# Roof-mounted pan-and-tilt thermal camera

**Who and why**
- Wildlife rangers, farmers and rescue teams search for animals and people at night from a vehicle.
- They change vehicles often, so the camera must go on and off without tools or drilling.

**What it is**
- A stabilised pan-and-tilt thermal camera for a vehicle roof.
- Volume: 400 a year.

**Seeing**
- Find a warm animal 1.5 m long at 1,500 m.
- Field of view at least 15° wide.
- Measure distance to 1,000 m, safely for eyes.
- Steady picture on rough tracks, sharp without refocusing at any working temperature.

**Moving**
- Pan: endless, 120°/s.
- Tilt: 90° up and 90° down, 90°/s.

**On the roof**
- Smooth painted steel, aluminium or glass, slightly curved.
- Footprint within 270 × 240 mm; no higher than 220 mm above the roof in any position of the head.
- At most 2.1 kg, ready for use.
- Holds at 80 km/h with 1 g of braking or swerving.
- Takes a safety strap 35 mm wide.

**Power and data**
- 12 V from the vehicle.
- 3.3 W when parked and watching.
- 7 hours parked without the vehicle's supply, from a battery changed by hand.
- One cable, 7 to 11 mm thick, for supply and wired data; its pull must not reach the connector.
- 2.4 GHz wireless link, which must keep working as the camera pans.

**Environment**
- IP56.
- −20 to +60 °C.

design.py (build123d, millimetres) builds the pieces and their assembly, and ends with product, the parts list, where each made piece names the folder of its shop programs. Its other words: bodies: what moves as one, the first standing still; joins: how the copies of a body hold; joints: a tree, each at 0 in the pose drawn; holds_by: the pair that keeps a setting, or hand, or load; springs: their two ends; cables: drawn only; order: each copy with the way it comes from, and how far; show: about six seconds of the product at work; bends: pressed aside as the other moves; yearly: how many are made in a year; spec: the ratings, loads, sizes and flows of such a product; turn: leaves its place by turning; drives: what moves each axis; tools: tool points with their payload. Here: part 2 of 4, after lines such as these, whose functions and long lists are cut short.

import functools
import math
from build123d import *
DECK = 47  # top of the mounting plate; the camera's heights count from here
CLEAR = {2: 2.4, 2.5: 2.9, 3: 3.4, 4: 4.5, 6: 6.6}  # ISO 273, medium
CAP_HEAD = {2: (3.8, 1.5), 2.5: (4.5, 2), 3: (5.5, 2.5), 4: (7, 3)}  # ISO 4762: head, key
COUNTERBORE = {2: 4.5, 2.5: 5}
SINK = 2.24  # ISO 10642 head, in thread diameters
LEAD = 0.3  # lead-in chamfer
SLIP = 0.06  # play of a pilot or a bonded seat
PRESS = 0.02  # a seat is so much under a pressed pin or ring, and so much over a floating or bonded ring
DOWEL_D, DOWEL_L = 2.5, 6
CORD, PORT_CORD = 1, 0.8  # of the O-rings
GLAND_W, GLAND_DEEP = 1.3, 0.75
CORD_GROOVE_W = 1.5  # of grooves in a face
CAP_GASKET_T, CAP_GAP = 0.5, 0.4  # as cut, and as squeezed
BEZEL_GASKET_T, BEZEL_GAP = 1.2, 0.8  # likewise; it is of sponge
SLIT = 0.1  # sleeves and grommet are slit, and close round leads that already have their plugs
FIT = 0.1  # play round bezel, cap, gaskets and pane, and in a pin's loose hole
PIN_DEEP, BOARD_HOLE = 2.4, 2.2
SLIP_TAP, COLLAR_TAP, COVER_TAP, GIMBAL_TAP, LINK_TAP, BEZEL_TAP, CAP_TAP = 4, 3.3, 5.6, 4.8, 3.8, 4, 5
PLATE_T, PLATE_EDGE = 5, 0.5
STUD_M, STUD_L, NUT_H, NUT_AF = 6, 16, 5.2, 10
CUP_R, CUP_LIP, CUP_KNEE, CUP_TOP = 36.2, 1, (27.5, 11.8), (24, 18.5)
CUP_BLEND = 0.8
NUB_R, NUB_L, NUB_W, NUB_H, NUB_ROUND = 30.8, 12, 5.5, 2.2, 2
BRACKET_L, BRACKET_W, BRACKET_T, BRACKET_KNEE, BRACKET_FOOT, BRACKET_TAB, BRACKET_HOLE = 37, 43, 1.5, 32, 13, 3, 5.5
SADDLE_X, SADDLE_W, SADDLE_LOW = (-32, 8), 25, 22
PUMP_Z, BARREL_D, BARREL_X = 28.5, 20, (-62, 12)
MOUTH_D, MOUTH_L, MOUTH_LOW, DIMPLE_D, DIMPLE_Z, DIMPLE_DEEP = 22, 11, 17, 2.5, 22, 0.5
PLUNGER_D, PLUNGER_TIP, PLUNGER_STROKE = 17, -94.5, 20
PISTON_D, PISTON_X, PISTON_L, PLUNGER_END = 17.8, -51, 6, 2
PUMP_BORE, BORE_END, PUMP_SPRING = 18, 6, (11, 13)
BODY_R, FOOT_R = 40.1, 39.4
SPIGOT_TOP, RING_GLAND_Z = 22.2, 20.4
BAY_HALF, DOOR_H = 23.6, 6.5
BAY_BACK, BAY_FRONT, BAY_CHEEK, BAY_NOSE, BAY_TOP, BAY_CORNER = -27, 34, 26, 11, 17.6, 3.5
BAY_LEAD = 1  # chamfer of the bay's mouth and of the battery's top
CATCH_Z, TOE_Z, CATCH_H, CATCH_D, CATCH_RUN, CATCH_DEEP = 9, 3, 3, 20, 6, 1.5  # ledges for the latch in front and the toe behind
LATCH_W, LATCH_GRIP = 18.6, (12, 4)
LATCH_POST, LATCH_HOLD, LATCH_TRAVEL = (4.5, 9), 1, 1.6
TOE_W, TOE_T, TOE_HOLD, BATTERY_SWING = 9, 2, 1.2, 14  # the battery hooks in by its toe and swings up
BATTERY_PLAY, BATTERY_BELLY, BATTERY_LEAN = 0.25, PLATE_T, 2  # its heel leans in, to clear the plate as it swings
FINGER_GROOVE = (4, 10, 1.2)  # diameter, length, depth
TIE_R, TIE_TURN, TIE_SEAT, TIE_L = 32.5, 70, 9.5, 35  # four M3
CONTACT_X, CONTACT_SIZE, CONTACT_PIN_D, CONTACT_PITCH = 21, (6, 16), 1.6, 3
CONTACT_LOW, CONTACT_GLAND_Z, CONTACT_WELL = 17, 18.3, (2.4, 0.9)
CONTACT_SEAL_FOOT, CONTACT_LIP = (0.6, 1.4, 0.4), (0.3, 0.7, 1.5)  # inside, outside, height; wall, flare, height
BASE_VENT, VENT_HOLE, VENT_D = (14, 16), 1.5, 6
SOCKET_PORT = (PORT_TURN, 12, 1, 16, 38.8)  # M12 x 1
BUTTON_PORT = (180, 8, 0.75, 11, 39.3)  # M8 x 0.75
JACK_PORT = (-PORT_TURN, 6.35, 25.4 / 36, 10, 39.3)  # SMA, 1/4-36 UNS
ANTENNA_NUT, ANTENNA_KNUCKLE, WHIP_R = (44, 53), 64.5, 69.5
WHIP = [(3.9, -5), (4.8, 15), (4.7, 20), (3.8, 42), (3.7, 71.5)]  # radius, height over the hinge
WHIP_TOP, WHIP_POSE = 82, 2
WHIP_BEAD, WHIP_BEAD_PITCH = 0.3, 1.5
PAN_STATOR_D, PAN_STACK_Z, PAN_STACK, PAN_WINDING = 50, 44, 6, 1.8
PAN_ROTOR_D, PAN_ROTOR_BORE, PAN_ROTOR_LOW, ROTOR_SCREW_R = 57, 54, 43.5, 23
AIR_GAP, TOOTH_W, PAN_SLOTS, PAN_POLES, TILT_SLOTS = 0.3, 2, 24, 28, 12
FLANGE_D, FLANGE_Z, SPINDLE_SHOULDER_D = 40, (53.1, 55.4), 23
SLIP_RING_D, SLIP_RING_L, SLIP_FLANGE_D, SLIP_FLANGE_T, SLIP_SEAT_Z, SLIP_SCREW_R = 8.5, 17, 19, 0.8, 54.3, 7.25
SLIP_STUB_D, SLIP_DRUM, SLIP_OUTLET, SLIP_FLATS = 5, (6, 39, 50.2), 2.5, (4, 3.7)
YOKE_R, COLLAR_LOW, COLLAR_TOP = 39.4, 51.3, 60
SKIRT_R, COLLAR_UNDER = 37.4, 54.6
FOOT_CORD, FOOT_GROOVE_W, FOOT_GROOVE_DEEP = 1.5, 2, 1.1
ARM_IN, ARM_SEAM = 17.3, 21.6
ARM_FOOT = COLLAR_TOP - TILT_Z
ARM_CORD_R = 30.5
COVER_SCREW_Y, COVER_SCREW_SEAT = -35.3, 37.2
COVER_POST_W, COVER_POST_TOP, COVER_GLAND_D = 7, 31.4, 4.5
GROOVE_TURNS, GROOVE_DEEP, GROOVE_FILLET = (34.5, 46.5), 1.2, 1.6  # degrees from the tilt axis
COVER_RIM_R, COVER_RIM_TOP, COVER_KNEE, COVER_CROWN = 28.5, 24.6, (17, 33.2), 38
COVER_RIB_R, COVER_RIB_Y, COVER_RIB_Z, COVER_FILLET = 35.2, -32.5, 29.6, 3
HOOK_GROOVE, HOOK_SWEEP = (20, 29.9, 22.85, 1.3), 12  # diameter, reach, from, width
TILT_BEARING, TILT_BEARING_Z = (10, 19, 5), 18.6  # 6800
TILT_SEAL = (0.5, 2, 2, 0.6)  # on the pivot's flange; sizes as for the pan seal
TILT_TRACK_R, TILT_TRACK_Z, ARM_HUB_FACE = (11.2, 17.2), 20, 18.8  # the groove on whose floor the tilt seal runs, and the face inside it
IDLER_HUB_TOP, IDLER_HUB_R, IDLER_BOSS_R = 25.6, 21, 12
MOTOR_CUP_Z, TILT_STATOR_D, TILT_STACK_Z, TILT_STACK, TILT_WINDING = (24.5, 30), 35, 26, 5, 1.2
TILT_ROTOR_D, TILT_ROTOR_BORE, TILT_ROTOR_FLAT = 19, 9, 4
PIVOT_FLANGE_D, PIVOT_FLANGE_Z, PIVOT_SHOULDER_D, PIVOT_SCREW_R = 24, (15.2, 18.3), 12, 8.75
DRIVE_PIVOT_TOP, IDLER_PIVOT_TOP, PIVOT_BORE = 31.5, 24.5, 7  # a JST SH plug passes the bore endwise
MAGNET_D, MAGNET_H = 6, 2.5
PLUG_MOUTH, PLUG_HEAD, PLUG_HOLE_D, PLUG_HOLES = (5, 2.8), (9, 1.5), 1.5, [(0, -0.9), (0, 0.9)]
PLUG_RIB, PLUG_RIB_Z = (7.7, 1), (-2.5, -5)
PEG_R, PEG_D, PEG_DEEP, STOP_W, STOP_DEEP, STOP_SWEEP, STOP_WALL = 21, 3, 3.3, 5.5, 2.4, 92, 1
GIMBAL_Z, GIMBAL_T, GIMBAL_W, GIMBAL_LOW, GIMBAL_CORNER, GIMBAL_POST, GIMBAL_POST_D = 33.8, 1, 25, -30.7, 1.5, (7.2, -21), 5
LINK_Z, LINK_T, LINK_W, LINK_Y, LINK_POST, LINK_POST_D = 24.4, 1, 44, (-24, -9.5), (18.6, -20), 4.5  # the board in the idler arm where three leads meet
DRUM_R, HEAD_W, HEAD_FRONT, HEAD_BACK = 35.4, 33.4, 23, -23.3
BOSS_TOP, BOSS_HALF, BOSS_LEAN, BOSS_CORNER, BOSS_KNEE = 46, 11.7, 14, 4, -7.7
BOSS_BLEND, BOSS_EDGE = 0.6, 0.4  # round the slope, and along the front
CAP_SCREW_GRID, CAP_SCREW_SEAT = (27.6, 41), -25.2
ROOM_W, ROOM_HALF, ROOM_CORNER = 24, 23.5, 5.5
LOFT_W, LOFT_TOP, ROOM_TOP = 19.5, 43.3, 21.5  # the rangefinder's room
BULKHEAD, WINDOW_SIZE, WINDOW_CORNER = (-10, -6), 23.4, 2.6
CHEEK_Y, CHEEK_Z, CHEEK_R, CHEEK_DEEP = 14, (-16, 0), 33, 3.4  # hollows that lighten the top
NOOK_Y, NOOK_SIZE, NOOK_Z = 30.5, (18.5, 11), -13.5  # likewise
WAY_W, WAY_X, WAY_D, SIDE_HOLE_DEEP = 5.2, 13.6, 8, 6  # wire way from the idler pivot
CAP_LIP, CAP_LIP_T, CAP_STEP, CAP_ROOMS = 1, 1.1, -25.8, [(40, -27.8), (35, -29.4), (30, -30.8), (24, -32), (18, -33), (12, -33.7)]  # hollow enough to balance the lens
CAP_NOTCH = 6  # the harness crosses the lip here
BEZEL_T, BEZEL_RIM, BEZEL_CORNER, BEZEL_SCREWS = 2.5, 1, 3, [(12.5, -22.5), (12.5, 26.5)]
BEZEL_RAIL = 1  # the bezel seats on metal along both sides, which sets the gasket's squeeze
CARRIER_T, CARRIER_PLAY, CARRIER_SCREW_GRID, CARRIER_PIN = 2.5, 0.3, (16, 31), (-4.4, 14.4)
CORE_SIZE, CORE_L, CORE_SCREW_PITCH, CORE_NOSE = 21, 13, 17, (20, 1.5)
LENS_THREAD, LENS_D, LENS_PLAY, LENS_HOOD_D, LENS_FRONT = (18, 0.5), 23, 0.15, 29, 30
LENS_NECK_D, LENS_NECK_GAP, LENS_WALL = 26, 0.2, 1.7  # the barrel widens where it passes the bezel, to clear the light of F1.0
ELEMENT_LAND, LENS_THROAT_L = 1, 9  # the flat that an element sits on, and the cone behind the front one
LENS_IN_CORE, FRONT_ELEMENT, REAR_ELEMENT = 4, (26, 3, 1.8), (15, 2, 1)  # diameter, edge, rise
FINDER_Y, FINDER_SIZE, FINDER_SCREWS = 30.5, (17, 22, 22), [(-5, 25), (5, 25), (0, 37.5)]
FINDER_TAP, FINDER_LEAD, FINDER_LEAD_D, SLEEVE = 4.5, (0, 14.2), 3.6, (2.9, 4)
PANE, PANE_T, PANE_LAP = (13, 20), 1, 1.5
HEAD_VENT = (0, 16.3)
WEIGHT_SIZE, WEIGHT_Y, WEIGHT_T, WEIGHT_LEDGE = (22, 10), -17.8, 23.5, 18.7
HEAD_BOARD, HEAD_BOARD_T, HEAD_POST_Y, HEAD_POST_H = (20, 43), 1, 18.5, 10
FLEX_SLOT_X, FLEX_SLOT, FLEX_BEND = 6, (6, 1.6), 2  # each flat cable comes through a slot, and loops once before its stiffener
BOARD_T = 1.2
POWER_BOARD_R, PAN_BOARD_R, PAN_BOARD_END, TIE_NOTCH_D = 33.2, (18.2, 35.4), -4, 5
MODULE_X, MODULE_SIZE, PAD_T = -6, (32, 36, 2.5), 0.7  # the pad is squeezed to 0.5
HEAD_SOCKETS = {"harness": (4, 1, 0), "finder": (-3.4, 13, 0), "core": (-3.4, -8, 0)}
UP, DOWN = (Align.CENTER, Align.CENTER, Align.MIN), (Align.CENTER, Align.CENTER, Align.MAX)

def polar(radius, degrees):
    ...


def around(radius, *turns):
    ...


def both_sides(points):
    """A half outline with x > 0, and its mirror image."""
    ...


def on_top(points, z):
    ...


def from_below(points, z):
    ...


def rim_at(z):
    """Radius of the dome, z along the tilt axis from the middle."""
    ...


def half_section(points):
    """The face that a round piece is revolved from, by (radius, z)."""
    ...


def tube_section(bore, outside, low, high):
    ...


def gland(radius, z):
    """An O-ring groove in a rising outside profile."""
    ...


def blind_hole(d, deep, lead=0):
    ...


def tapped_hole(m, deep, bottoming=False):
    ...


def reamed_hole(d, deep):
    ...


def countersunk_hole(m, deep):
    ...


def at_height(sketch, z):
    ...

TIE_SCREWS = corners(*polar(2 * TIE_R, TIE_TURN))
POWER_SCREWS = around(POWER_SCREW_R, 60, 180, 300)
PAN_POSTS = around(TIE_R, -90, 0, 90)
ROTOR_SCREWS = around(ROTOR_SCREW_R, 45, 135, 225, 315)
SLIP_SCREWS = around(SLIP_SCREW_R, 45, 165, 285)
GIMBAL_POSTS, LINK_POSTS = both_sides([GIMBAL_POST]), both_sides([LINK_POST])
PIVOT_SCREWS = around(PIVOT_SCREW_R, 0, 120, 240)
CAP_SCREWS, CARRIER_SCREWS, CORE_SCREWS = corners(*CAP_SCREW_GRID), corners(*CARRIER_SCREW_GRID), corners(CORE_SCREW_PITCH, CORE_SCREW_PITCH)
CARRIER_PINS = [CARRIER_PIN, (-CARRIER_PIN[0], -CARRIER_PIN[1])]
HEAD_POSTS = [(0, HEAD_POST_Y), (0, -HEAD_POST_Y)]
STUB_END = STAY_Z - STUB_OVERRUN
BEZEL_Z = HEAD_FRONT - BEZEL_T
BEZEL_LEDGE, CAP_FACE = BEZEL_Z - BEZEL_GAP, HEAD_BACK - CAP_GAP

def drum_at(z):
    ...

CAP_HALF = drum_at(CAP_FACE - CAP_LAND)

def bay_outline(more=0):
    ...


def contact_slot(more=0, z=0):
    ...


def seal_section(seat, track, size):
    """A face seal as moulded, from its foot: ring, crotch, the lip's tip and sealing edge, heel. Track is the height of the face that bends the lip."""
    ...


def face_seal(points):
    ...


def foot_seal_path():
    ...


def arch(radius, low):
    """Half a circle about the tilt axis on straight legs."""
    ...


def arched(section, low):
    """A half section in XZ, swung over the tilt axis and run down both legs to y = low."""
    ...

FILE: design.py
@functools.cache
def cover_section():
    """The cover's outside: a slice of the dome, with the groove round its raised panel."""
    low, high = (90 - turn for turn in reversed(GROOVE_TURNS))
    floor, run = YOKE_R - GROOVE_DEEP, 0.75
    with BuildSketch(Plane.XZ) as section:
        with BuildLine():
            steps = [polar(YOKE_R, low - run), polar(floor, low + run), polar(floor, high - run), polar(YOKE_R, high + run)]
            RadiusArc((rim_at(ARM_SEAM), ARM_SEAM), steps[0], -YOKE_R)
            Line(steps[:2])
            RadiusArc(*steps[1:3], -floor)
            Line(steps[2:])
            RadiusArc(steps[3], (0, YOKE_R), -YOKE_R)
            Polyline((0, YOKE_R), (0, ARM_SEAM), (rim_at(ARM_SEAM), ARM_SEAM))
        make_face()
        fillet([section.vertices().sort_by_distance(step)[0] for step in steps], GROOVE_FILLET)
    return section.sketch


@functools.cache
def cover_room():
    with BuildSketch(Plane.XZ) as room:
        with BuildLine():
            Polyline((0, COVER_CROWN), (0, ARM_IN), (COVER_RIM_R, ARM_IN), (COVER_RIM_R, COVER_RIM_TOP), COVER_KNEE)
            TangentArc((0, COVER_CROWN), COVER_KNEE, tangent=(1, 0))
        make_face()
        fillet(room.vertices().sort_by_distance(COVER_KNEE)[0], 4 * COVER_FILLET)
        fillet(room.vertices().sort_by_distance((COVER_RIM_R, COVER_RIM_TOP))[0], COVER_FILLET + FIT)
    return room.sketch


@functools.cache
def cover_foot_room():
    with BuildSketch(Plane.XZ) as room:
        Circle(COVER_RIB_R)
        with Locations((0, ARM_IN)):
            Rectangle(2 * COVER_RIM_R, COVER_RIB_Z - ARM_IN, align=(Align.CENTER, Align.MIN), mode=Mode.INTERSECT)
    return room.sketch


COVER_SOCKET_D = COVER_POST_W + FIT


def make_arm_cover():
    d, reach, low, width = HOOK_GROOVE
    with BuildPart() as room:
        add(arched(cover_room(), COVER_RIB_Y))
        fillet(room.faces().sort_by(Axis.Y)[0].edges().sort_by(Axis.Z)[1:], COVER_FILLET)
    with BuildPart() as cover:
        add(arched(cover_section(), ARM_FOOT))
        add(room.part, mode=Mode.SUBTRACT)
        extrude(cover_foot_room(), -ARM_FOOT, dir=(0, -1, 0), mode=Mode.SUBTRACT)
        with BuildSketch(Plane.XY.offset(low)):  # catches the arm's hook
            SlotArc(Edge.make_three_point_arc(*around(reach - d / 2, 90 - HOOK_SWEEP, 90, 90 + HOOK_SWEEP)), d)
        extrude(amount=width, mode=Mode.SUBTRACT)
        with Locations(*from_below([(0, COVER_SCREW_Y)], COVER_RIB_Z)):  # takes the post's spigot
            blind_hole(COVER_SOCKET_D, COVER_POST_TOP - COVER_RIB_Z)
        with Locations((0, COVER_SCREW_Y, YOKE_R)):
            CounterBoreHole(CLEAR[2] / 2, COUNTERBORE[2] / 2, YOKE_R - COVER_SCREW_SEAT)
    return cover.part


# ================================================================ tilt joint
JOURNAL_R, PIVOT_RIM_R = (TILT_BEARING[0] + PRESS / 5) / 2, (PIVOT_FLANGE_D - SLIP) / 2  # k5
PIVOT_PROFILE = [(PIVOT_RIM_R - LEAD, PIVOT_FLANGE_Z[0]), (PIVOT_RIM_R, PIVOT_FLANGE_Z[0] + LEAD), (PIVOT_RIM_R, PIVOT_FLANGE_Z[1] - LEAD), (PIVOT_RIM_R - LEAD, PIVOT_FLANGE_Z[1]),
                 (PIVOT_SHOULDER_D / 2, PIVOT_FLANGE_Z[1]), (PIVOT_SHOULDER_D / 2, TILT_BEARING_Z), (JOURNAL_R, TILT_BEARING_Z)]
ROTOR_SEAT_R = (TILT_ROTOR_BORE - SLIP) / 2
DRIVE_PIVOT_END = [(JOURNAL_R, TILT_STACK_Z - 0.2), (JOURNAL_R - 0.2, TILT_STACK_Z), (ROTOR_SEAT_R, TILT_STACK_Z), (ROTOR_SEAT_R, DRIVE_PIVOT_TOP - LEAD), (ROTOR_SEAT_R - LEAD, DRIVE_PIVOT_TOP)]
IDLER_PIVOT_END = [(JOURNAL_R, IDLER_PIVOT_TOP - LEAD), (JOURNAL_R - LEAD, IDLER_PIVOT_TOP)]


def make_drive_pivot():
    with BuildPart() as pivot:
        revolve(half_section([(0, PIVOT_FLANGE_Z[0]), *PIVOT_PROFILE, *DRIVE_PIVOT_END, (0, DRIVE_PIVOT_TOP)]))
        with Locations((TILT_ROTOR_FLAT - SLIP / 2, 0, TILT_STACK_Z)):  # the flat drives the rotor
            Box(2, TILT_ROTOR_BORE, TILT_ROTOR_BORE, align=(Align.MIN, Align.CENTER, Align.MIN), mode=Mode.SUBTRACT)
        with Locations((0, 0, DRIVE_PIVOT_TOP)):
            blind_hole(MAGNET_D + FIT, MAGNET_H)
        with Locations(*on_top(PIVOT_SCREWS, PIVOT_FLANGE_Z[1])):
            countersunk_hole(2, 4)
    return pivot.part


def make_idler_pivot():
    with BuildPart() as pivot:
        revolve(half_section([(PIVOT_BORE / 2, PIVOT_FLANGE_Z[0]), *PIVOT_PROFILE, *IDLER_PIVOT_END, (PIVOT_BORE / 2, IDLER_PIVOT_TOP)]))
        chamfer([e for e in pivot.edges().filter_by(GeomType.CIRCLE) if abs(e.radius - PIVOT_BORE / 2) < 0.01], LEAD)
        with Locations(*on_top(PIVOT_SCREWS, PIVOT_FLANGE_Z[1])):
            countersunk_hole(2, 4)
    return pivot.part


TILT_SEAL_SECTION = seal_section(PIVOT_FLANGE_D / 2, TILT_TRACK_Z - HEAD_W / 2, TILT_SEAL)


@functools.cache
def make_tilt_lip_seal():
    """Stretched onto the pivot's flange, it runs in the arm's groove and keeps the bearing and the pivot's screws dry.
    The lip presses with 0.7 N: a drag of 0.003 N m in PTFE grease, and 0.01 N m dry."""
    return face_seal(TILT_SEAL_SECTION)


# ================================================================ head
IDLER_SIDE, DRIVE_SIDE = Rot(0, 90, 0) * Rot(0, 0, 180), Rot(0, -90, 0)  # Z out along the tilt axis, X along the line of sight
PEG_AT = (0, PEG_R)
PIVOT_GLAND_D, PIVOT_GLAND_Z = PIVOT_FLANGE_D - CORD_GROOVE_W, PIVOT_FLANGE_Z[0] - GLAND_DEEP


@functools.cache
def drum_outline():
    """Seen along the tilt axis: height, and distance along the line of sight."""
    with BuildSketch() as drum:
        Circle(DRUM_R)
        Rectangle(DRUM_R, HEAD_FRONT, align=Align.MIN)
        with Locations((0, HEAD_BACK)):
            Rectangle(2 * BOSS_TOP, HEAD_FRONT - HEAD_BACK, align=(Align.CENTER, Align.MIN), mode=Mode.INTERSECT)
    return drum.sketch


BOSS_SIDE = [(drum_at(HEAD_BACK), HEAD_BACK), (BOSS_TOP, BOSS_KNEE), (BOSS_TOP, HEAD_FRONT), (drum_at(HEAD_BACK), HEAD_FRONT)]


def boss_half(y):
    return BOSS_HALF + (BOSS_TOP - y) * math.tan(math.radians(BOSS_LEAN))


@functools.cache
def boss_section():
    with BuildSketch() as section:
        Polygon(*both_sides([(boss_half(drum_at(HEAD_BACK)), drum_at(HEAD_BACK)), (BOSS_HALF, BOSS_TOP)]), align=None)
        fillet(section.vertices().group_by(Axis.Y)[-1], BOSS_CORNER)
    return section.sketch


@functools.cache
def front_room(play=0):
    with BuildSketch() as room:
        Polygon(*both_sides([(ROOM_W / 2, -ROOM_HALF), (ROOM_W / 2, ROOM_TOP - 6), (LOFT_W / 2, ROOM_TOP + 2), (LOFT_W / 2, LOFT_TOP)]), align=None)
        fillet(room.vertices(), ROOM_CORNER)
        if play:
            offset(amount=-play)
    return room.sketch


@functools.cache
def rear_room(play=0):
    with BuildSketch() as room:
        RectangleRounded(ROOM_W - 2 * play, 2 * (ROOM_HALF - play), ROOM_CORNER + 0.5 - play)
    return room.sketch


@functools.cache
def core_window():
    with BuildSketch() as window:
        RectangleRounded(WINDOW_SIZE, WINDOW_SIZE, WINDOW_CORNER)
    return window.sketch


@functools.cache
def bezel_outline(play=0, rail=0):
    """With rail, the narrower well that the gasket lies in."""
    knee, tip = Vector(HEAD_W / 2 - BEZEL_RIM, drum_at(HEAD_BACK) - 1), Vector(boss_half(BOSS_TOP - BEZEL_RIM) - BEZEL_RIM, BOSS_TOP - BEZEL_RIM)
    knee += (tip - knee) * rail / (knee.X - tip.X)
    with BuildSketch() as outline:
        Polygon(*both_sides([(knee.X, BEZEL_RIM - drum_at(HEAD_FRONT)), (knee.X, knee.Y), (tip.X, tip.Y)]), align=None)
        fillet(outline.vertices(), BEZEL_CORNER)
        if play:
            offset(amount=-play)
    return outline.sketch


@functools.cache
def cheek_outline():
    with BuildSketch() as cheek:
        Circle(CHEEK_R)
        with Locations((CHEEK_Y, CHEEK_Z[0])):
            Rectangle(DRUM_R, CHEEK_Z[1] - CHEEK_Z[0], align=Align.MIN, mode=Mode.INTERSECT)
        fillet(cheek.vertices(), ROOM_CORNER)
    return cheek.sketch


@functools.cache
def nook_outline():
    with BuildSketch() as nook:
        with Locations((0, NOOK_Y)):
            SlotOverall(*NOOK_SIZE)
    return nook.sketch


def make_head_shell():
    with BuildPart() as boss:  # houses the rangefinder
        extrude(at_height(boss_section(), HEAD_BACK), HEAD_FRONT - HEAD_BACK, dir=(0, 0, 1))
        with BuildSketch(Plane.YZ):
            Polygon(*BOSS_SIDE, align=None)
        extrude(amount=HEAD_W, both=True, mode=Mode.INTERSECT)
        fillet(boss.faces().sort_by(Axis.Z)[0].edges().sort_by(Axis.Y)[1:], BOSS_BLEND)
    with BuildPart() as shell:
        with BuildSketch(Plane.YZ):
            add(drum_outline())
        extrude(amount=HEAD_W / 2, both=True)
        add(boss.part)
        chamfer(shell.faces().sort_by(Axis.Z)[-1].edges().filter_by_position(Axis.Y, DRUM_R - FIT, BOSS_TOP + FIT), BOSS_EDGE)
        extrude(at_height(bezel_outline(), BEZEL_Z), HEAD_FRONT, dir=(0, 0, 1), mode=Mode.SUBTRACT)
        extrude(at_height(bezel_outline(0, BEZEL_RAIL), BEZEL_LEDGE), BEZEL_GAP, dir=(0, 0, 1), mode=Mode.SUBTRACT)
        extrude(at_height(front_room(), BULKHEAD[1]), 2 * HEAD_FRONT, dir=(0, 0, 1), mode=Mode.SUBTRACT)
        extrude(at_height(rear_room(), BULKHEAD[0]), HEAD_FRONT, dir=(0, 0, -1), mode=Mode.SUBTRACT)
        extrude(core_window(), HEAD_FRONT, dir=(0, 0, -1), mode=Mode.SUBTRACT)
        extrude(at_height(nook_outline(), NOOK_Z), HEAD_FRONT, dir=(0, 0, 1), mode=Mode.SUBTRACT)
        with BuildSketch(Plane.YZ.offset(HEAD_W / 2), Plane.YZ.offset(-HEAD_W / 2)):
            add(cheek_outline())
        extrude(amount=CHEEK_DEEP, both=True, mode=Mode.SUBTRACT)
        with BuildSketch():  # the wires' way from the idler pivot
            with Locations((WAY_X - WAY_W, 0)):
                SlotOverall(2 * WAY_W, WAY_W)
        extrude(amount=HEAD_BACK, mode=Mode.SUBTRACT)
        for side in (IDLER_SIDE, DRIVE_SIDE):
            with Locations(side * Pos(0, 0, HEAD_W / 2)):
                blind_hole(PIVOT_FLANGE_D, HEAD_W / 2 - PIVOT_FLANGE_Z[0], LEAD)
                with Locations(*PIVOT_SCREWS):
                    blind_hole(2, SIDE_HOLE_DEEP)
            with Locations(side * Pos(0, 0, PIVOT_GLAND_Z)):  # an O-ring lies under the flange's rim
                add(make_ring(PIVOT_GLAND_D - CORD_GROOVE_W, PIVOT_FLANGE_D, GLAND_DEEP), mode=Mode.SUBTRACT)
        with Locations(IDLER_SIDE * Pos(0, 0, HEAD_W / 2)):
            blind_hole(WAY_D, SIDE_HOLE_DEEP)
            with Locations(PEG_AT):
                reamed_hole(PEG_D - PRESS, PEG_DEEP)
        with Locations(*on_top(both_sides(BEZEL_SCREWS), BEZEL_LEDGE)):
            tapped_hole(2, BEZEL_TAP)
        with Locations(*from_below(CAP_SCREWS, HEAD_BACK)):
            tapped_hole(2, CAP_TAP)
        for spots, d in ((CARRIER_SCREWS + HEAD_POSTS, 2), (CARRIER_PINS, DOWEL_D - PRESS), ([FINDER_LEAD], FINDER_LEAD_D)):
            with Locations(*on_top(spots, BULKHEAD[1])):
                blind_hole(d, BULKHEAD[1] - BULKHEAD[0])
    return shell.part


@functools.cache
def cap_room(height):
    with BuildSketch() as room:
        RectangleRounded(ROOM_W - 2 * (FIT + CAP_LIP_T), height, ROOM_CORNER)
    return room.sketch


def make_rear_cap():
    with BuildPart() as cap:
        with BuildSketch(Plane.YZ):
            Circle(DRUM_R)
            with Locations((0, CAP_FACE)):
                Rectangle(2 * CAP_HALF, DRUM_R, align=(Align.CENTER, Align.MAX), mode=Mode.INTERSECT)
        extrude(amount=HEAD_W / 2, both=True)
        extrude(at_height(rear_room(FIT), CAP_FACE), CAP_GAP + CAP_LIP, dir=(0, 0, 1))  # pilots in the shell
        extrude(at_height(rear_room(FIT + CAP_LIP_T), CAP_STEP), DRUM_R, dir=(0, 0, 1), mode=Mode.SUBTRACT)
        with Locations((0, 0, CAP_FACE)):
            Box(HEAD_W, CAP_NOTCH, DRUM_R, align=(Align.MIN, Align.CENTER, Align.MIN), mode=Mode.SUBTRACT)
        for height, floor in CAP_ROOMS:
            extrude(at_height(cap_room(height), floor), DRUM_R, dir=(0, 0, 1), mode=Mode.SUBTRACT)
        with Locations(*from_below(CAP_SCREWS, -DRUM_R)):
            CounterBoreHole(CLEAR[2] / 2, COUNTERBORE[2] / 2, DRUM_R + CAP_SCREW_SEAT, CAP_FACE + DRUM_R)
    return cap.part


def make_front_bezel():
    with BuildPart() as bezel:
        extrude(bezel_outline(FIT), BEZEL_T, dir=(0, 0, 1))
        with Locations((0, 0, BEZEL_T)):
            blind_hole(LENS_NECK_D + LENS_PLAY, BEZEL_T, LEAD)
            with Locations(*both_sides(BEZEL_SCREWS)):
                countersunk_hole(2, BEZEL_T)
            with Locations(HEAD_VENT):
                Hole(VENT_HOLE / 2)
        for more, deep in ((2 * FIT, PANE_T), (-2 * PANE_LAP, BEZEL_T)):
            with BuildSketch(Plane.XY.offset(BEZEL_T)):
                with Locations((0, FINDER_Y)):
                    SlotOverall(PANE[1] + more, PANE[0] + more, rotation=90)
            extrude(amount=-deep, mode=Mode.SUBTRACT)
    return bezel.part


CARRIER_BORE, CARRIER_PIN_HOLE = CORE_NOSE[0] + SLIP, DOWEL_D + PRESS


def make_sensor_carrier():
    with BuildPart() as carrier:
        extrude(front_room(CARRIER_PLAY), CARRIER_T, dir=(0, 0, 1))
        with Locations(*from_below([(0, 0)], 0)):  # pilots the core, so that the lens meets the bezel's bore
            blind_hole(CARRIER_BORE, CARRIER_T, LEAD)
        for spots, d in ((CARRIER_SCREWS + CORE_SCREWS, CLEAR[2]), (CARRIER_PINS, CARRIER_PIN_HOLE), ([FINDER_LEAD], FINDER_LEAD_D)):
            with Locations(*spots):
                Hole(d / 2)
        with Locations(*from_below(FINDER_SCREWS, 0)):
            countersunk_hole(2, CARRIER_T)
    return carrier.part


WEIGHT_SCREWS = CARRIER_SCREWS[2:]


@functools.cache
def weight_outline():
    with BuildSketch() as outline:
        with Locations((0, WEIGHT_Y)):
            Rectangle(*WEIGHT_SIZE)
        fillet(outline.vertices().group_by(Axis.Y)[0], ROOM_CORNER)
    return outline.sketch


def make_balance_weight():
    with BuildPart() as weight:
        extrude(weight_outline(), WEIGHT_T, dir=(0, 0, 1))
        with Locations((0, WEIGHT_Y, WEIGHT_LEDGE)):  # the screws' heads sit on this ledge
            Box(*WEIGHT_SIZE, WEIGHT_T, align=(Align.CENTER, Align.MIN, Align.MIN), mode=Mode.SUBTRACT)
        with Locations(*WEIGHT_SCREWS):
            Hole(CLEAR[2] / 2)
    return weight.part


def make_cap_gasket():
    with BuildPart() as gasket:
        with BuildSketch():
            RectangleRounded(HEAD_W - 4 * FIT, 2 * CAP_HALF, 0.5)
            add(rear_room(), mode=Mode.SUBTRACT)
            with Locations(*CAP_SCREWS):
                Circle(1.1, mode=Mode.SUBTRACT)
        extrude(amount=CAP_GASKET_T)
    return gasket.part


def make_bezel_gasket():
    with BuildPart() as gasket:
        with BuildSketch():
            add(bezel_outline(FIT, BEZEL_RAIL))
            add(front_room(), mode=Mode.SUBTRACT)
            Circle((LENS_NECK_D + LENS_PLAY) / 2, mode=Mode.SUBTRACT)
            with Locations(*both_sides(BEZEL_SCREWS)):
                Circle(1.1, mode=Mode.SUBTRACT)
        extrude(amount=BEZEL_GASKET_T)
    return gasket.part


# ================================================================ circuit boards
def board(outline, thickness, screws):
    with BuildPart() as bare:
        extrude(outline, thickness, dir=(0, 0, 1))
        with Locations(*screws):
            Hole(BOARD_HOLE / 2)
    return bare.part


def tie_notches():
    with BuildSketch() as notches:
        for x, y in TIE_SCREWS:
            with Locations((1.1 * x, 1.1 * y)):
                SlotCenterToCenter(0.2 * TIE_R, TIE_NOTCH_D, rotation=math.degrees(math.atan2(y, x)))
    return notches.sketch


def make_power_board():
    with BuildSketch() as outline:
        Circle(POWER_BOARD_R)
        add(tie_notches(), mode=Mode.SUBTRACT)
    return board(outline.sketch, BOARD_T, POWER_SCREWS)

def make_pan_board():
    with BuildSketch() as outline:
        Circle(PAN_BOARD_R[1])
        Circle(PAN_BOARD_R[0], mode=Mode.SUBTRACT)
        with Locations((PAN_BOARD_END, 0)):
            Rectangle(BODY_R, 2 * BODY_R, align=(Align.MAX, Align.CENTER), mode=Mode.SUBTRACT)
        add(tie_notches(), mode=Mode.SUBTRACT)
    return board(outline.sketch, BOARD_T, PAN_POSTS)


def make_gimbal_board():
    with BuildSketch() as outline:
        add(arch(GIMBAL_W / 2, GIMBAL_LOW))
        fillet(outline.vertices().group_by(Axis.Y)[0], GIMBAL_CORNER)
    return board(outline.sketch, GIMBAL_T, GIMBAL_POSTS)


def make_link_board():
    with BuildSketch() as outline:
        with Locations((0, sum(LINK_Y) / 2)):
            RectangleRounded(LINK_W, LINK_Y[1] - LINK_Y[0], 1)
        Circle(IDLER_BOSS_R + 0.5, mode=Mode.SUBTRACT)
    return board(outline.sketch, LINK_T, LINK_POSTS)


def make_head_board():
    with BuildSketch() as outline:
        RectangleRounded(*HEAD_BOARD, 4)
        with Locations(*((FLEX_SLOT_X, HEAD_SOCKETS[name][1]) for name in ("finder", "core"))):
            SlotOverall(*FLEX_SLOT, rotation=90, mode=Mode.SUBTRACT)
    return board(outline.sketch, HEAD_BOARD_T, HEAD_POSTS)


# ================================================================ standard parts
def hexagon(across_flats, z=0):
    with BuildSketch(Plane.XY.offset(z)) as shape:
        RegularPolygon(across_flats / 2, 6, major_radius=False)
    return shape.sketch


@functools.cache
def make_cap_screw(m, length):
    head, key = CAP_HEAD[m]
    with BuildPart() as screw:
        Cylinder(head / 2, m, align=UP)
        chamfer(screw.edges().sort_by(Axis.Z)[-1], m / 10)
        Cylinder(m / 2, length, align=DOWN)
        extrude(hexagon(key, m), -0.55 * m, mode=Mode.SUBTRACT)
    return screw.part


@functools.cache
def make_countersunk_screw(m, length):
    head = SINK * m / 2
    with BuildPart() as screw:
        revolve(half_section([(0, 0), (0, -length), (m / 2, -length), (m / 2, m / 2 - head), (head, 0)]))
        extrude(hexagon(0.62 * m), -0.44 * m, mode=Mode.SUBTRACT)
    return screw.part


@functools.cache
def make_pan_screw(length):
    with BuildPart() as screw:
        revolve(half_section([(0, -length), (1, -length), (1, 0), (2, 0), (2, 0.7), (1.2, 1.6), (0, 1.6)]))
        with Locations((0, 0, 1.6)), PolarLocations(0, 2, angular_range=180):
            Box(1.9, 0.45, 0.9, align=DOWN, mode=Mode.SUBTRACT)
    return screw.part


@functools.cache
def make_dowel(d, length):
    with BuildPart() as dowel:
        Cylinder(d / 2, length, align=UP)
        chamfer(dowel.edges().filter_by(GeomType.CIRCLE), d / 10)
    return dowel.part


def nut_blank(across_flats, height):
    flat, tip, bevel = across_flats / 2, 0.58 * across_flats, 0.06 * across_flats
    with BuildPart() as blank:
        revolve(half_section([(0, 0), (flat - 0.01, 0), (tip, bevel), (tip, height - bevel), (flat - 0.01, height), (0, height)]))
        extrude(hexagon(across_flats), height, mode=Mode.INTERSECT)
    return blank.part


@functools.cache
def make_stud_nut():
    with BuildPart() as nut:
        add(nut_blank(NUT_AF, NUT_H))
        Hole(STUD_M / 2)
    return nut.part


@functools.cache
def make_dome_nut():
    dome, high = 4.75, 12
    with BuildPart() as nut:
        add(nut_blank(NUT_AF, 4.8))
        Cylinder(dome, high - dome, align=UP)
        with Locations((0, 0, high - dome)):
            Sphere(dome, arc_size1=0, align=UP)
        Cylinder(STUD_M / 2, 7.2, align=UP, mode=Mode.SUBTRACT)
    return nut.part


STANDOFF_STUD, STANDOFF_THREAD = 3, 3.5


@functools.cache
def make_standoff(length):
    with BuildPart() as standoff:
        add(nut_blank(4, length))
        Cylinder(1, STANDOFF_STUD, align=DOWN)
        with Locations((0, 0, length)):
            blind_hole(2, STANDOFF_THREAD)
    return standoff.part


@functools.cache
def make_ring(bore, outside, high, edge=0):
    with BuildPart() as ring:
        revolve(tube_section(bore, outside, 0, high))
        if edge:
            chamfer(ring.edges().filter_by(GeomType.CIRCLE).group_by(SortBy.RADIUS)[0], edge)
    return ring.part


@functools.cache
def make_sleeve(bore, outside, high):
    with BuildPart() as sleeve:
        revolve(tube_section(bore, outside, 0, high))
        Box(outside, SLIT, high, align=(Align.MIN, Align.CENTER, Align.MIN), mode=Mode.SUBTRACT)
    return sleeve.part


def bearing_split(bearing):
    return bearing[0] + 0.32 * (bearing[1] - bearing[0])


def make_inner_ring(bearing):
    return make_ring(bearing[0], bearing_split(bearing), bearing[2], LEAD)


@functools.cache
def make_outer_ring(bearing):
    """With its balls and seals."""
    with BuildPart() as ring:
        revolve(tube_section(bearing_split(bearing) + 0.6, bearing[1], 0, bearing[2]))
        chamfer([e for e in ring.edges().filter_by(GeomType.CIRCLE) if e.radius > bearing[1] / 2 - 0.01], LEAD)
    return ring.part


@functools.cache
def make_o_ring(bore, cord=CORD):
    with BuildPart() as ring:
        Torus((bore + cord) / 2, cord / 2)
    return ring.part


def cord_along(path, d=CORD):
    with BuildPart() as cord:
        with BuildSketch(Plane(path @ 0, z_dir=path % 0)):
            Circle(d / 2)
        sweep(path=path)
    return cord.part


@functools.cache
def make_foot_seal():
    return cord_along(foot_seal_path().wire(), FOOT_CORD)


@functools.cache
def make_cover_cord():
    return cord_along(Wire(arch(ARM_CORD_R, ARM_FOOT).edges().sort_by(Axis.Y)[1:]))


def make_wave_washer(size):
    bore, outside, sheet, high = size
    wave = (high - sheet) / 2
    crest = lambda d: Edge.make_spline([(*polar(d / 2, a), wave + wave * math.cos(math.radians(3 * a))) for a in range(0, 360, 10)], periodic=True)
    with BuildPart() as washer:
        extrude(Face.make_surface_from_curves(crest(bore), crest(outside)), sheet, dir=(0, 0, 1))
    return washer.part


@functools.cache
def make_disc(d, high):
    with BuildPart() as disc:
        Cylinder(d / 2, high, align=UP)
    return disc.part


# ================================================================ drives
def stator_stack(yoke_d, tip_d, teeth, stack):
    """Laminations: a yoke ring, and teeth with shoes toward the rotor."""
    way = math.copysign(1, tip_d - yoke_d)
    with BuildPart() as laminations:
        with BuildSketch():
            Circle(max(yoke_d, tip_d) / 2)
            Circle(min(yoke_d, tip_d) / 2, mode=Mode.SUBTRACT)
            with PolarLocations(0, teeth, 180 / teeth):
                root, shoe, past = yoke_d / 2 + 1.5 * way, tip_d / 2 - 0.8 * way, tip_d / 2 + way
                half = lambda r: r * math.pi / teeth - TOOTH_W / 2
                side = [(root, half(root)), (shoe, half(shoe)), (shoe, 0.5), (past, 0.5)]
                Polygon(*side, *((x, -y) for x, y in reversed(side)), align=None, mode=Mode.SUBTRACT)
        extrude(amount=stack)
    return laminations.part


def stator_windings(yoke_d, tip_d, teeth, stack, overhang):
    """A coil round each tooth, joined by the ring of their links."""
    way = math.copysign(1, tip_d - yoke_d)
    low, high = sorted((yoke_d / 2 + 1.7 * way, tip_d / 2 - way))
    with BuildPart() as windings:
        with BuildSketch(Plane.YZ.offset(low)):
            with Locations((0, stack / 2)):
                RectangleRounded(2 * low * math.pi / teeth - 0.4, stack + 2 * overhang, 1)
                Rectangle(TOOTH_W + 0.2, stack, mode=Mode.SUBTRACT)
        coil = extrude(amount=high - low, mode=Mode.PRIVATE)
        with PolarLocations(0, teeth):
            add(coil)
        revolve(tube_section(2 * low + 1, 2 * low + 3, stack + 0.2, stack + overhang - 0.2))
    return windings.part


def make_pan_rotor():
    """A bell: its end plate is piloted on the spindle's flange and screwed under the collar."""
    bore = PAN_STATOR_D / 2 + AIR_GAP
    with BuildPart() as rotor:
        revolve(half_section([(PAN_ROTOR_BORE / 2, PAN_ROTOR_LOW), (PAN_ROTOR_D / 2, PAN_ROTOR_LOW), (PAN_ROTOR_D / 2, COLLAR_UNDER),
                              (FLANGE_D / 2, COLLAR_UNDER), (FLANGE_D / 2, FLANGE_Z[0]), (PAN_ROTOR_BORE / 2, FLANGE_Z[0])]))
        with Locations((0, 0, PAN_STACK_Z - 0.5)), PolarLocations(bore, PAN_POLES):
            Box(PAN_ROTOR_BORE / 2 - bore + 0.2, 4.5, PAN_STACK + 1, align=(Align.MIN, Align.CENTER, Align.MIN))
        with Locations(*from_below(ROTOR_SCREWS, FLANGE_Z[0])):
            countersunk_hole(2, 4)
    return rotor.part


def make_tilt_rotor():
    with BuildPart() as rotor:
        with BuildSketch():
            Circle(TILT_ROTOR_BORE / 2)
            with Locations((TILT_ROTOR_FLAT, 0)):
                Rectangle(2, TILT_ROTOR_BORE, align=(Align.MIN, Align.CENTER), mode=Mode.SUBTRACT)
        bore = extrude(amount=TILT_STACK, mode=Mode.PRIVATE)
        Cylinder(TILT_ROTOR_D / 2, TILT_STACK, align=UP)
        add(bore, mode=Mode.SUBTRACT)
        chamfer(rotor.faces().sort_by(Axis.Z)[0].inner_wires()[0].edges(), LEAD)
    return rotor.part


def make_slip_ring_core():
    drum, low, top = SLIP_DRUM
    with BuildPart() as core:
        revolve(half_section([(0, STUB_END), (SLIP_STUB_D / 2, STUB_END), (SLIP_STUB_D / 2, low), (drum / 2, low), (drum / 2, top), (0, top)]))
        with Locations((0, 0, STUB_END)), GridLocations(0, SLIP_FLATS[0] + 2, 1, 2):  # flats for the stay's fork
            Box(SLIP_STUB_D, 2, SLIP_FLATS[1], align=UP, mode=Mode.SUBTRACT)
    return core.part


def make_slip_ring_body():
    drum, low, top = SLIP_DRUM
    with BuildPart() as body:
        Cylinder(SLIP_FLANGE_D / 2, SLIP_FLANGE_T, align=UP)
        Cylinder(SLIP_RING_D / 2, SLIP_RING_L, align=DOWN)
        with Locations((0, 0, SLIP_FLANGE_T)):
            blind_hole(SLIP_RING_D - 2, SLIP_OUTLET)
        with Locations(*from_below([(0, 0)], -SLIP_RING_L)):
            blind_hole(SLIP_STUB_D + FIT, SLIP_RING_L / 2)
        with Locations((0, 0, top - SLIP_SEAT_Z + FIT / 2)):
            blind_hole(drum + FIT, top - low + FIT)
        with Locations(*SLIP_SCREWS):
            Hole(BOARD_HOLE / 2)
    return body.part


# ================================================================ sensors
def make_thermal_core():
    with BuildPart() as core:
        with BuildSketch():
            RectangleRounded(CORE_SIZE, CORE_SIZE, 1.5)
        extrude(amount=-CORE_L)
        Cylinder(CORE_NOSE[0] / 2, CORE_NOSE[1], align=UP)
        with Locations((0, 0, CORE_NOSE[1])):
            blind_hole(LENS_THREAD[0], CORE_NOSE[1] + LENS_IN_CORE + 1.5)
        with Locations((0, 0, -LENS_IN_CORE - 1.5)):  # the detector's window, behind the shutter
            Box(10, 8, 1, align=DOWN, mode=Mode.SUBTRACT)
        with Locations(*CORE_SCREWS):
            blind_hole(2, 4)
    return core.part


LENS_LOW, LENS_GLAND_Z, LENS_SEAT = BULKHEAD[1] - LENS_IN_CORE, BEZEL_Z + 1.3, LENS_FRONT - 5
REAR_SEAT = LENS_LOW + 4


def make_lens_barrel():
    thread, body, neck, hood = LENS_THREAD[0] / 2, LENS_D / 2, LENS_NECK_D / 2, LENS_HOOD_D / 2
    neck_low, bore = BEZEL_Z + LENS_NECK_GAP, body - LENS_WALL
    front, rear = (element[0] / 2 - 0.5 for element in (FRONT_ELEMENT, REAR_ELEMENT))
    cell = lambda lip, element, seat: [(lip, seat + element[1] + 0.15), (element[0] / 2, seat + element[1]), (element[0] / 2, seat)]  # the lip retains the element
    with BuildPart() as barrel:
        revolve(half_section([(rear, LENS_LOW), (thread, LENS_LOW), (thread, 1), (body, 4), (body, BEZEL_LEDGE), (neck - GLAND_DEEP, neck_low), (neck, neck_low),
                              *gland(neck, LENS_GLAND_Z), (neck, HEAD_FRONT + 0.4), (hood, HEAD_FRONT + 0.4),
                              (hood, LENS_FRONT - 0.5), (hood - 0.5, LENS_FRONT), (front, LENS_FRONT), *cell(front, FRONT_ELEMENT, LENS_SEAT),
                              (FRONT_ELEMENT[0] / 2 - ELEMENT_LAND, LENS_SEAT), (bore, LENS_SEAT - LENS_THROAT_L), (bore, 5), (rear, 2), *cell(rear, REAR_ELEMENT, REAR_SEAT), (rear, REAR_SEAT)]))
    return barrel.part


def meniscus(d, edge, rise):
    with BuildPart() as element:
        with BuildSketch(Plane.XZ):
            with BuildLine():
                TangentArc((0, edge + rise), (d / 2, edge), tangent=(1, 0))
                Polyline((d / 2, edge), (d / 2, 0), (d / 2 - ELEMENT_LAND, 0))
                TangentArc((0, rise), (d / 2 - ELEMENT_LAND, 0), tangent=(1, 0))
                Line((0, rise), (0, edge + rise))
            make_face()
        revolve(axis=Axis.Z)
    return element.part


def make_rangefinder():
    with BuildPart() as finder:
        with BuildSketch():
            RectangleRounded(*FINDER_SIZE[:2], 4.5)
        extrude(amount=FINDER_SIZE[2])
        for y, d in ((3.5, 10), (-5.5, 6)):  # receiver and laser
            with Locations((0, y, FINDER_SIZE[2])):
                blind_hole(d, 1.5)
        with Locations(*from_below([(x, y - FINDER_Y) for x, y in FINDER_SCREWS], 0)):
            blind_hole(2, FINDER_TAP)
    return finder.part


def make_pane():
    with BuildPart() as pane:
        with BuildSketch():
            SlotOverall(PANE[1], PANE[0], rotation=90)
        extrude(amount=PANE_T)
    return pane.part


PLUG_L = IDLER_PIVOT_TOP - PIVOT_FLANGE_Z[0]


def make_pivot_plug():
    with BuildPart() as plug:
        Cylinder((PIVOT_BORE + FIT) / 2, PLUG_L, align=DOWN)
        with Locations(*from_below([(0, 0)], -PLUG_L)):  # the wires start their bend in here
            blind_hole(*PLUG_MOUTH)
        with Locations(*((0, 0, z) for z in PLUG_RIB_Z)):
            Cylinder(PLUG_RIB[0] / 2, PLUG_RIB[1])
        Cylinder(PLUG_HEAD[0] / 2, PLUG_HEAD[1], align=UP)
        with Locations(*PLUG_HOLES):
            Hole(PLUG_HOLE_D / 2)
            Box(PLUG_HEAD[0], SLIT, 2 * PLUG_L, align=(Align.MIN, Align.CENTER, Align.CENTER), mode=Mode.SUBTRACT)
    return plug.part


# ================================================================ supply and radio
BATTERY_TOP = BAY_TOP - 0.3
CONTACT_PINS = [(0, (k - 1.5) * CONTACT_PITCH) for k in range(4)]
LATCH_X, CONTACT_PAD_Z = BAY_FRONT - LATCH_POST[0], BATTERY_TOP - CONTACT_WELL[1]
FRONT_WALL = Pos(BAY_FRONT, 0)


def battery_foot():
    with BuildSketch() as foot:
        Circle(FOOT_R)
        Rectangle(BODY_R, 2 * (BAY_HALF - BATTERY_PLAY), align=(Align.MIN, Align.CENTER), mode=Mode.INTERSECT)
    return foot.sketch


def make_battery():
    """Two pouch cells of 9.5 x 44 x 50 lie one on the other, with their protection in the nose. The belly fills the plate's notch"""
    back, half = BAY_BACK + BATTERY_PLAY, BAY_HALF - BATTERY_PLAY
    cheek = Vector(BAY_CHEEK - BAY_FRONT, BAY_HALF - BAY_NOSE)
    middle, turn = Vector(BAY_FRONT, BAY_NOSE) + cheek / 2, math.degrees(math.atan2(-cheek.X, cheek.Y))
    d, length, deep = FINGER_GROOVE
    with BuildPart() as battery:
        with BuildSketch(Plane.XY.offset(TOE_Z)):  # the nose is struck about the toe, to clear the bay as it swings
            add(bay_outline(-BATTERY_PLAY))
            with Locations((BAY_BACK, 0)):
                Rectangle(-BAY_BACK, 2 * half, align=(Align.MIN, Align.CENTER))
        revolve(axis=Axis((BAY_BACK, 0, TOE_Z), (0, 1, 0)))
        with BuildSketch(Plane.XZ):
            Polygon((back + BATTERY_LEAN, -BATTERY_BELLY), (BODY_R, -BATTERY_BELLY), (BODY_R, BATTERY_TOP), (back, BATTERY_TOP), (back, TOE_Z), align=None)
        extrude(amount=BODY_R, both=True, mode=Mode.INTERSECT)
        fillet([e for e in battery.edges() if e.center().X < back + BATTERY_LEAN and abs(e.center().Y) > BAY_NOSE], BAY_CORNER - BATTERY_PLAY)
        chamfer(battery.edges().group_by(Axis.Z)[-1], BAY_LEAD)
        extrude(battery_foot(), DOOR_H - BATTERY_PLAY, dir=(0, 0, 1))
        with BuildSketch(Plane.XZ):  # the toe
            root, tip = BAY_BACK + 1, BAY_BACK - TOE_HOLD
            Polygon((root, TOE_Z), (root, TOE_Z + TOE_T), (BAY_BACK, TOE_Z + TOE_T), (tip, TOE_Z + TOE_T / 2), (tip, TOE_Z + LEAD), (tip + LEAD, TOE_Z), align=None)
        extrude(amount=TOE_W / 2, both=True)
        with Locations((LATCH_X - LATCH_TRAVEL, 0, -BATTERY_BELLY)):  # the latch's room
            for wide, high in ((LATCH_W, DOOR_H), (LATCH_POST[1], CATCH_Z + CATCH_H)):
                Box(BODY_R, wide + 2 * BATTERY_PLAY, BATTERY_BELLY + high, align=(Align.MIN, Align.CENTER, Align.MIN), mode=Mode.SUBTRACT)
        with Locations(*(Location((middle.X, side * middle.Y, -BATTERY_BELLY / 2), (0, 0, side * turn)) for side in (-1, 1))), Locations((d / 2 - deep - BATTERY_PLAY, 0)):
            Cylinder(d / 2, length, rotation=(90, 0, 0), mode=Mode.SUBTRACT)  # finger and thumb grip here
        extrude(contact_slot(CONTACT_WELL[0], CONTACT_PAD_Z), CONTACT_WELL[1], mode=Mode.SUBTRACT)
    return battery.part


def latch_post():
    """A barb on its post, about the bay's wall."""
    (thick, wide), top = LATCH_POST, CATCH_Z + CATCH_H - BATTERY_PLAY
    with BuildPart() as post:
        with BuildSketch(Plane.XZ):
            Polygon((-thick, 0), (-BATTERY_PLAY, 0), (-BATTERY_PLAY, CATCH_Z), (LATCH_HOLD, CATCH_Z), (LATCH_HOLD, CATCH_Z + 0.5), (-2 * BATTERY_PLAY, top), (-thick, top), align=None)
        extrude(amount=wide / 2, both=True)
    return post.part


def make_front_latch():
    with BuildPart() as latch:
        extrude(battery_foot(), DOOR_H - BATTERY_PLAY, dir=(0, 0, 1))
        with Locations((LATCH_X, 0)):
            Box(BODY_R, LATCH_W, DOOR_H, align=(Align.MIN, Align.CENTER, Align.MIN), mode=Mode.INTERSECT)
        with Locations((FOOT_R - 3.5, 0, DOOR_H / 2)):  # the finger's hollow
            Box(BODY_R, *LATCH_GRIP, align=(Align.MIN, Align.CENTER, Align.CENTER), mode=Mode.SUBTRACT)
        with Locations(FRONT_WALL):
            add(latch_post())
    return latch.part


def make_contact_block():
    with BuildPart() as block:
        extrude(contact_slot(-FIT, CONTACT_LOW), SPIGOT_TOP - CONTACT_LOW)
        with BuildSketch(Plane.XY.offset(CONTACT_GLAND_Z)):
            add(contact_slot())
            add(contact_slot(-GLAND_DEEP), mode=Mode.SUBTRACT)
        extrude(amount=GLAND_W / 2, both=True, mode=Mode.SUBTRACT)
        with Locations((CONTACT_X, 0)), Locations(*on_top(CONTACT_PINS, SPIGOT_TOP)):
            Hole(CONTACT_PIN_D / 2)
    return block.part


def make_block_seal():
    return cord_along(contact_slot(CORD / 2 - GLAND_DEEP).wire())


def make_contact_seal():
    """A thin flared lip, which the bay's roof bends by 0.3 with about 3 N."""
    (inside, outside, foot), (wall, flare, high) = CONTACT_SEAL_FOOT, CONTACT_LIP
    with BuildPart() as seal:
        extrude(contact_slot(outside), foot)
        loft([contact_slot(outside, foot), contact_slot(outside + flare, high)])
        loft([contact_slot(outside - wall, foot), contact_slot(outside - wall + flare, high)], mode=Mode.SUBTRACT)
        extrude(contact_slot(inside), foot, mode=Mode.SUBTRACT)
    return seal.part


def make_module():
    with BuildPart() as module:
        Box(*MODULE_SIZE[:2], 1, align=DOWN)
        Box(MODULE_SIZE[0] - 3, MODULE_SIZE[1] - 3, MODULE_SIZE[2], align=DOWN)  # shield can
    return module.part


def make_thermal_pad():
    with BuildPart() as pad:
        Box(MODULE_SIZE[0] - 4, MODULE_SIZE[1] - 4, PAD_T, align=UP)
    return pad.part


SOCKET_L, BUTTON_L, JACK_L = 11, 12, 7  # behind the spot face
PORT_GLAND = (1.25 * PORT_CORD, 0.8 * PORT_CORD)


def port_gland(port):
    """The groove under a flange, round its thread."""
    revolve(tube_section(port[1], port[1] + 2 * PORT_GLAND[0], 0, PORT_GLAND[1]), mode=Mode.SUBTRACT)


def port_seal(port):
    return Pos(0, 0, PORT_GLAND[1] - PORT_CORD / 2) * make_o_ring(port[1], PORT_CORD)


def make_main_socket():
    with BuildPart() as socket:
        revolve(half_section([(0, -SOCKET_L), (4.5, -SOCKET_L), (4.5, -7), (SOCKET_PORT[1] / 2, -7), (SOCKET_PORT[1] / 2, 0), (7.5, 0), (7.5, 2), (6, 2.5), (6, 6), (4.8, 6), (4.8, -3), (3.5, -3), (3.5, 3), (0, 3)]))
        port_gland(SOCKET_PORT)
        with Locations((0, 0, 3)):
            with PolarLocations(2.5, 9):
                blind_hole(0.7, 4)
            with PolarLocations(0.9, 3):
                blind_hole(0.7, 4)
    return socket.part


def make_power_button():
    with BuildPart() as button:
        revolve(half_section([(0, -BUTTON_L), (3.3, -BUTTON_L), (3.3, -7), (BUTTON_PORT[1] / 2, -7), (BUTTON_PORT[1] / 2, 0), (5.2, 0), (5.2, 1), (4.5, 1.7), (3.2, 1.7), (3.2, 1.2), (2.9, 1.2), (2.9, 2), (0, 2)]))
        port_gland(BUTTON_PORT)
    return button.part


JACK_NOSE = 9.5


def make_antenna_jack():
    with BuildPart() as jack:
        Cylinder(JACK_PORT[1] / 2, JACK_NOSE, align=UP)
        Cylinder(JACK_PORT[1] / 2, 5, align=DOWN)
        Cylinder(1.5, JACK_L, align=DOWN)
        add(nut_blank(8, 2.5))
        Cylinder(4.7, 1, align=UP)
        port_gland(JACK_PORT)
    return jack.part


def make_antenna_base():
    start, nut_end, knuckle, hinge = (r - JACK_PORT[4] for r in (*ANTENNA_NUT, ANTENNA_KNUCKLE, WHIP_R))
    with BuildPart() as base:
        revolve(half_section([(JACK_PORT[1] / 2, start), (4.2, start), (4.6, start + 0.5), (4.6, start + 1.8), (4.9, start + 1.8), (4.9, nut_end - 1.5), (4.4, nut_end - 0.8), (4, nut_end - 0.8),
                              (4, nut_end), (4.5, nut_end), (4.5, knuckle - 0.5), (4, knuckle), (0, knuckle), (0, JACK_NOSE), (JACK_PORT[1] / 2, JACK_NOSE)]))
        with Locations((0, 0, start + 1.8)), PolarLocations(5, 24):  # knurl
            Box(0.6, 0.5, nut_end - start - 2.6, align=UP, mode=Mode.SUBTRACT)
        with BuildSketch(Plane.YZ):
            with Locations((0, (knuckle + hinge) / 2 - 1)):
                SlotCenterToCenter(hinge - knuckle + 2, 5, rotation=90)
        extrude(amount=1.9, both=True)
        with Locations((0, 0, hinge)):
            Cylinder(0.9, 8.2, rotation=(0, 90, 0))  # hinge pin
    return base.part


def make_antenna_whip():
    (foot, low), (tip, seam) = WHIP[0], WHIP[-1]
    with BuildPart() as whip:
        with BuildSketch(Plane.XZ):
            with BuildLine():
                Polyline((0, WHIP_TOP), (0, low), *WHIP, (tip, WHIP_TOP - tip))
                RadiusArc((tip, WHIP_TOP - tip), (0, WHIP_TOP), -tip)
            make_face()
            fillet(vertices().sort_by_distance((foot, low))[0], 1.5)
            with Locations(WHIP[1]):  # the sleeve's seam
                Circle(0.15, mode=Mode.SUBTRACT)
            with Locations((tip - FIT, seam), (tip - FIT, seam + WHIP_BEAD_PITCH)):  # two beads under the tip
                Circle(WHIP_BEAD)
        revolve(axis=Axis.Z)
        with BuildSketch(Plane.YZ):
            with Locations((3.7, -3.7)):
                Rectangle(13, 13)
        extrude(amount=2, both=True, mode=Mode.SUBTRACT)
        Cylinder(0.95, 12, rotation=(0, 90, 0), mode=Mode.SUBTRACT)
    return whip.part


# ================================================================ pump cups and buckle
BRACKET_TOP = DECK - PLATE_T
VALVE_X, VALVE_D, FILTER_D, FILTER_T, CUP_ROOF = 5, 3, 9, 2, 8


@functools.cache
def make_cup_pad():
    slope = math.atan2(CUP_KNEE[1] - CUP_LIP, CUP_R - CUP_KNEE[0])
    flank = Plane((0, -NUB_R, CUP_LIP + (CUP_R - NUB_R) * math.tan(slope)), (1, 0, 0), (0, -math.sin(slope), math.cos(slope)))
    with BuildPart() as nub:  # lifts the lip to release the cup
        with BuildSketch(flank.offset(NUB_H)):
            SlotOverall(NUB_L, NUB_W)
        extrude(amount=-1.5 * NUB_H)
        fillet(nub.faces().sort_by(Axis(flank.origin, flank.z_dir))[-1].edges(), NUB_ROUND)
    with BuildPart() as pad:
        with BuildSketch(Plane.XZ) as section:
            Polygon((0, CUP_ROOF), (CUP_TOP[0] - 4, CUP_ROOF), (CUP_R - 2, 0), (CUP_R, 0), (CUP_R, CUP_LIP), CUP_KNEE, CUP_TOP, (0, CUP_TOP[1]), align=None)
            fillet([section.vertices().sort_by_distance(corner)[0] for corner in (CUP_TOP, CUP_KNEE)], CUP_BLEND)
        revolve(axis=Axis.Z)
        add(nub.part)
        with Locations((VALVE_X, 0, CUP_ROOF)):
            Hole(VALVE_D / 2)
            Cylinder(FILTER_D / 2, FILTER_T, align=UP, mode=Mode.SUBTRACT)
    return pad.part


def channel_section(width, top, low):
    """A folded channel that is open below, seen along the pump."""
    with BuildSketch(Plane.YZ) as section:
        for less, mode in ((0, Mode.ADD), (BRACKET_T, Mode.SUBTRACT)):
            with Locations((0, top - less)):
                RectangleRounded(width - 2 * less, 2 * top, 1 + BRACKET_T - less, align=(Align.CENTER, Align.MAX), mode=mode)
        with Locations((0, low)):
            Rectangle(2 * width, 2 * top, align=(Align.CENTER, Align.MAX), mode=Mode.SUBTRACT)
    return section.sketch


@functools.cache
def make_cup_bracket():
    with BuildPart() as bracket:
        extrude(channel_section(BRACKET_W, BRACKET_TOP, CUP_TOP[1]), BRACKET_L / 2, both=True)
        with BuildSketch(Plane.XZ) as cheek:
            Polygon(*both_sides([(BRACKET_FOOT / 2, CUP_TOP[1]), (BRACKET_FOOT / 2, CUP_TOP[1] + BRACKET_TAB), (BRACKET_L / 2, BRACKET_KNEE), (BRACKET_L / 2, DECK)]), align=None)
            fillet(cheek.vertices().group_by(Axis.Y)[2], 3)
            with Locations((0, BRACKET_KNEE - 1)):
                Circle(BRACKET_HOLE / 2, mode=Mode.SUBTRACT)
        extrude(amount=BRACKET_W, both=True, mode=Mode.INTERSECT)
        with Locations((0, 0, CUP_TOP[1])), GridLocations(0, BRACKET_W - 10, 1, 2):  # feet, fast on the pad
            Box(BRACKET_FOOT, 10, BRACKET_T, align=UP)
        bends = bracket.edges().filter_by(Axis.X).group_by(Axis.Z)[0].sort_by(Axis.Y)
        fillet([bends[0], bends[-1]], BRACKET_T)
        extrude(channel_section(SADDLE_W, BRACKET_TOP - BRACKET_T, SADDLE_LOW).moved(Pos(SADDLE_X[0], 0)), SADDLE_X[1] - SADDLE_X[0], dir=(1, 0, 0))
        with Locations((0, 0, BRACKET_TOP)):
            Cylinder(STUD_M / 2, STUD_L, align=UP)
    return bracket.part


PUMP_AXIS = Pos(0, 0, PUMP_Z) * Rot(0, 90, 0)  # Z along the barrel, toward its closed end
SPRING_SEAT = PLUNGER_TIP + PLUNGER_END


@functools.cache
def make_pump_barrel():
    with BuildPart() as barrel:
        with Locations(PUMP_AXIS * Pos(0, 0, BARREL_X[0])):
            Cylinder(BARREL_D / 2, BARREL_X[1] - BARREL_X[0], align=UP)
        fillet(barrel.edges().filter_by(GeomType.CIRCLE).sort_by(Axis.X)[-1], 3)
        with BuildSketch(Plane.YZ.offset(BARREL_X[0])):
            with Locations((0, PUMP_Z)):
                add(arch(MOUTH_D / 2, MOUTH_LOW - PUMP_Z))
        extrude(amount=MOUTH_L)
        with Locations(*(Location((BARREL_X[0] + MOUTH_L / 2, side * MOUTH_D / 2, DIMPLE_Z), (-90 * side, 0, 0)) for side in (-1, 1))):
            blind_hole(DIMPLE_D, DIMPLE_DEEP)
        for x, d, high in ((BARREL_X[1] - 5, 15, 9), (BARREL_X[1] + 3.5, 6.5, 9)):  # valve seat and screw boss
            with Locations((x, 0, CUP_TOP[1])):
                Cylinder(d / 2, high, align=UP)
        with Locations((BARREL_X[1] + 3.5, 0, CUP_TOP[1] + 9)):
            blind_hole(4, 2)
        with Locations(PUMP_AXIS * Pos(0, 0, BORE_END)):
            blind_hole(PUMP_BORE, BORE_END - PISTON_X)
            blind_hole(PLUNGER_D + 0.3, BORE_END - BARREL_X[0])
        with Locations((VALVE_X, 0, PUMP_Z)):
            blind_hole(VALVE_D, BARREL_D)
    return barrel.part


@functools.cache
def make_pump_plunger():
    stem, piston = PLUNGER_D / 2, PISTON_D / 2
    with BuildPart() as plunger:
        with BuildSketch(Plane.XZ) as section:
            Polygon((0, PLUNGER_TIP), (stem, PLUNGER_TIP), (stem, PISTON_X), (piston, PISTON_X), *gland(piston, PISTON_X + PISTON_L / 2), (piston, PISTON_X + PISTON_L),
                    (stem - 1.5, PISTON_X + PISTON_L), (stem - 1.5, SPRING_SEAT), (0, SPRING_SEAT), align=None)
            fillet(section.vertices().sort_by_distance((stem, PLUNGER_TIP))[0], 1.5)
        revolve(axis=Axis.Z)
    return plunger.part


@functools.cache
def make_check_valve():
    """A duckbill that lets the air up into the pump."""
    r = VALVE_D / 2
    with BuildPart() as valve:
        revolve(half_section([(r - 0.5, 0), (r, 0), (r, 3), (0.2, 6), (0, 6), (0, 5.4), (r - 0.5, 2.8)]))
    return valve.part
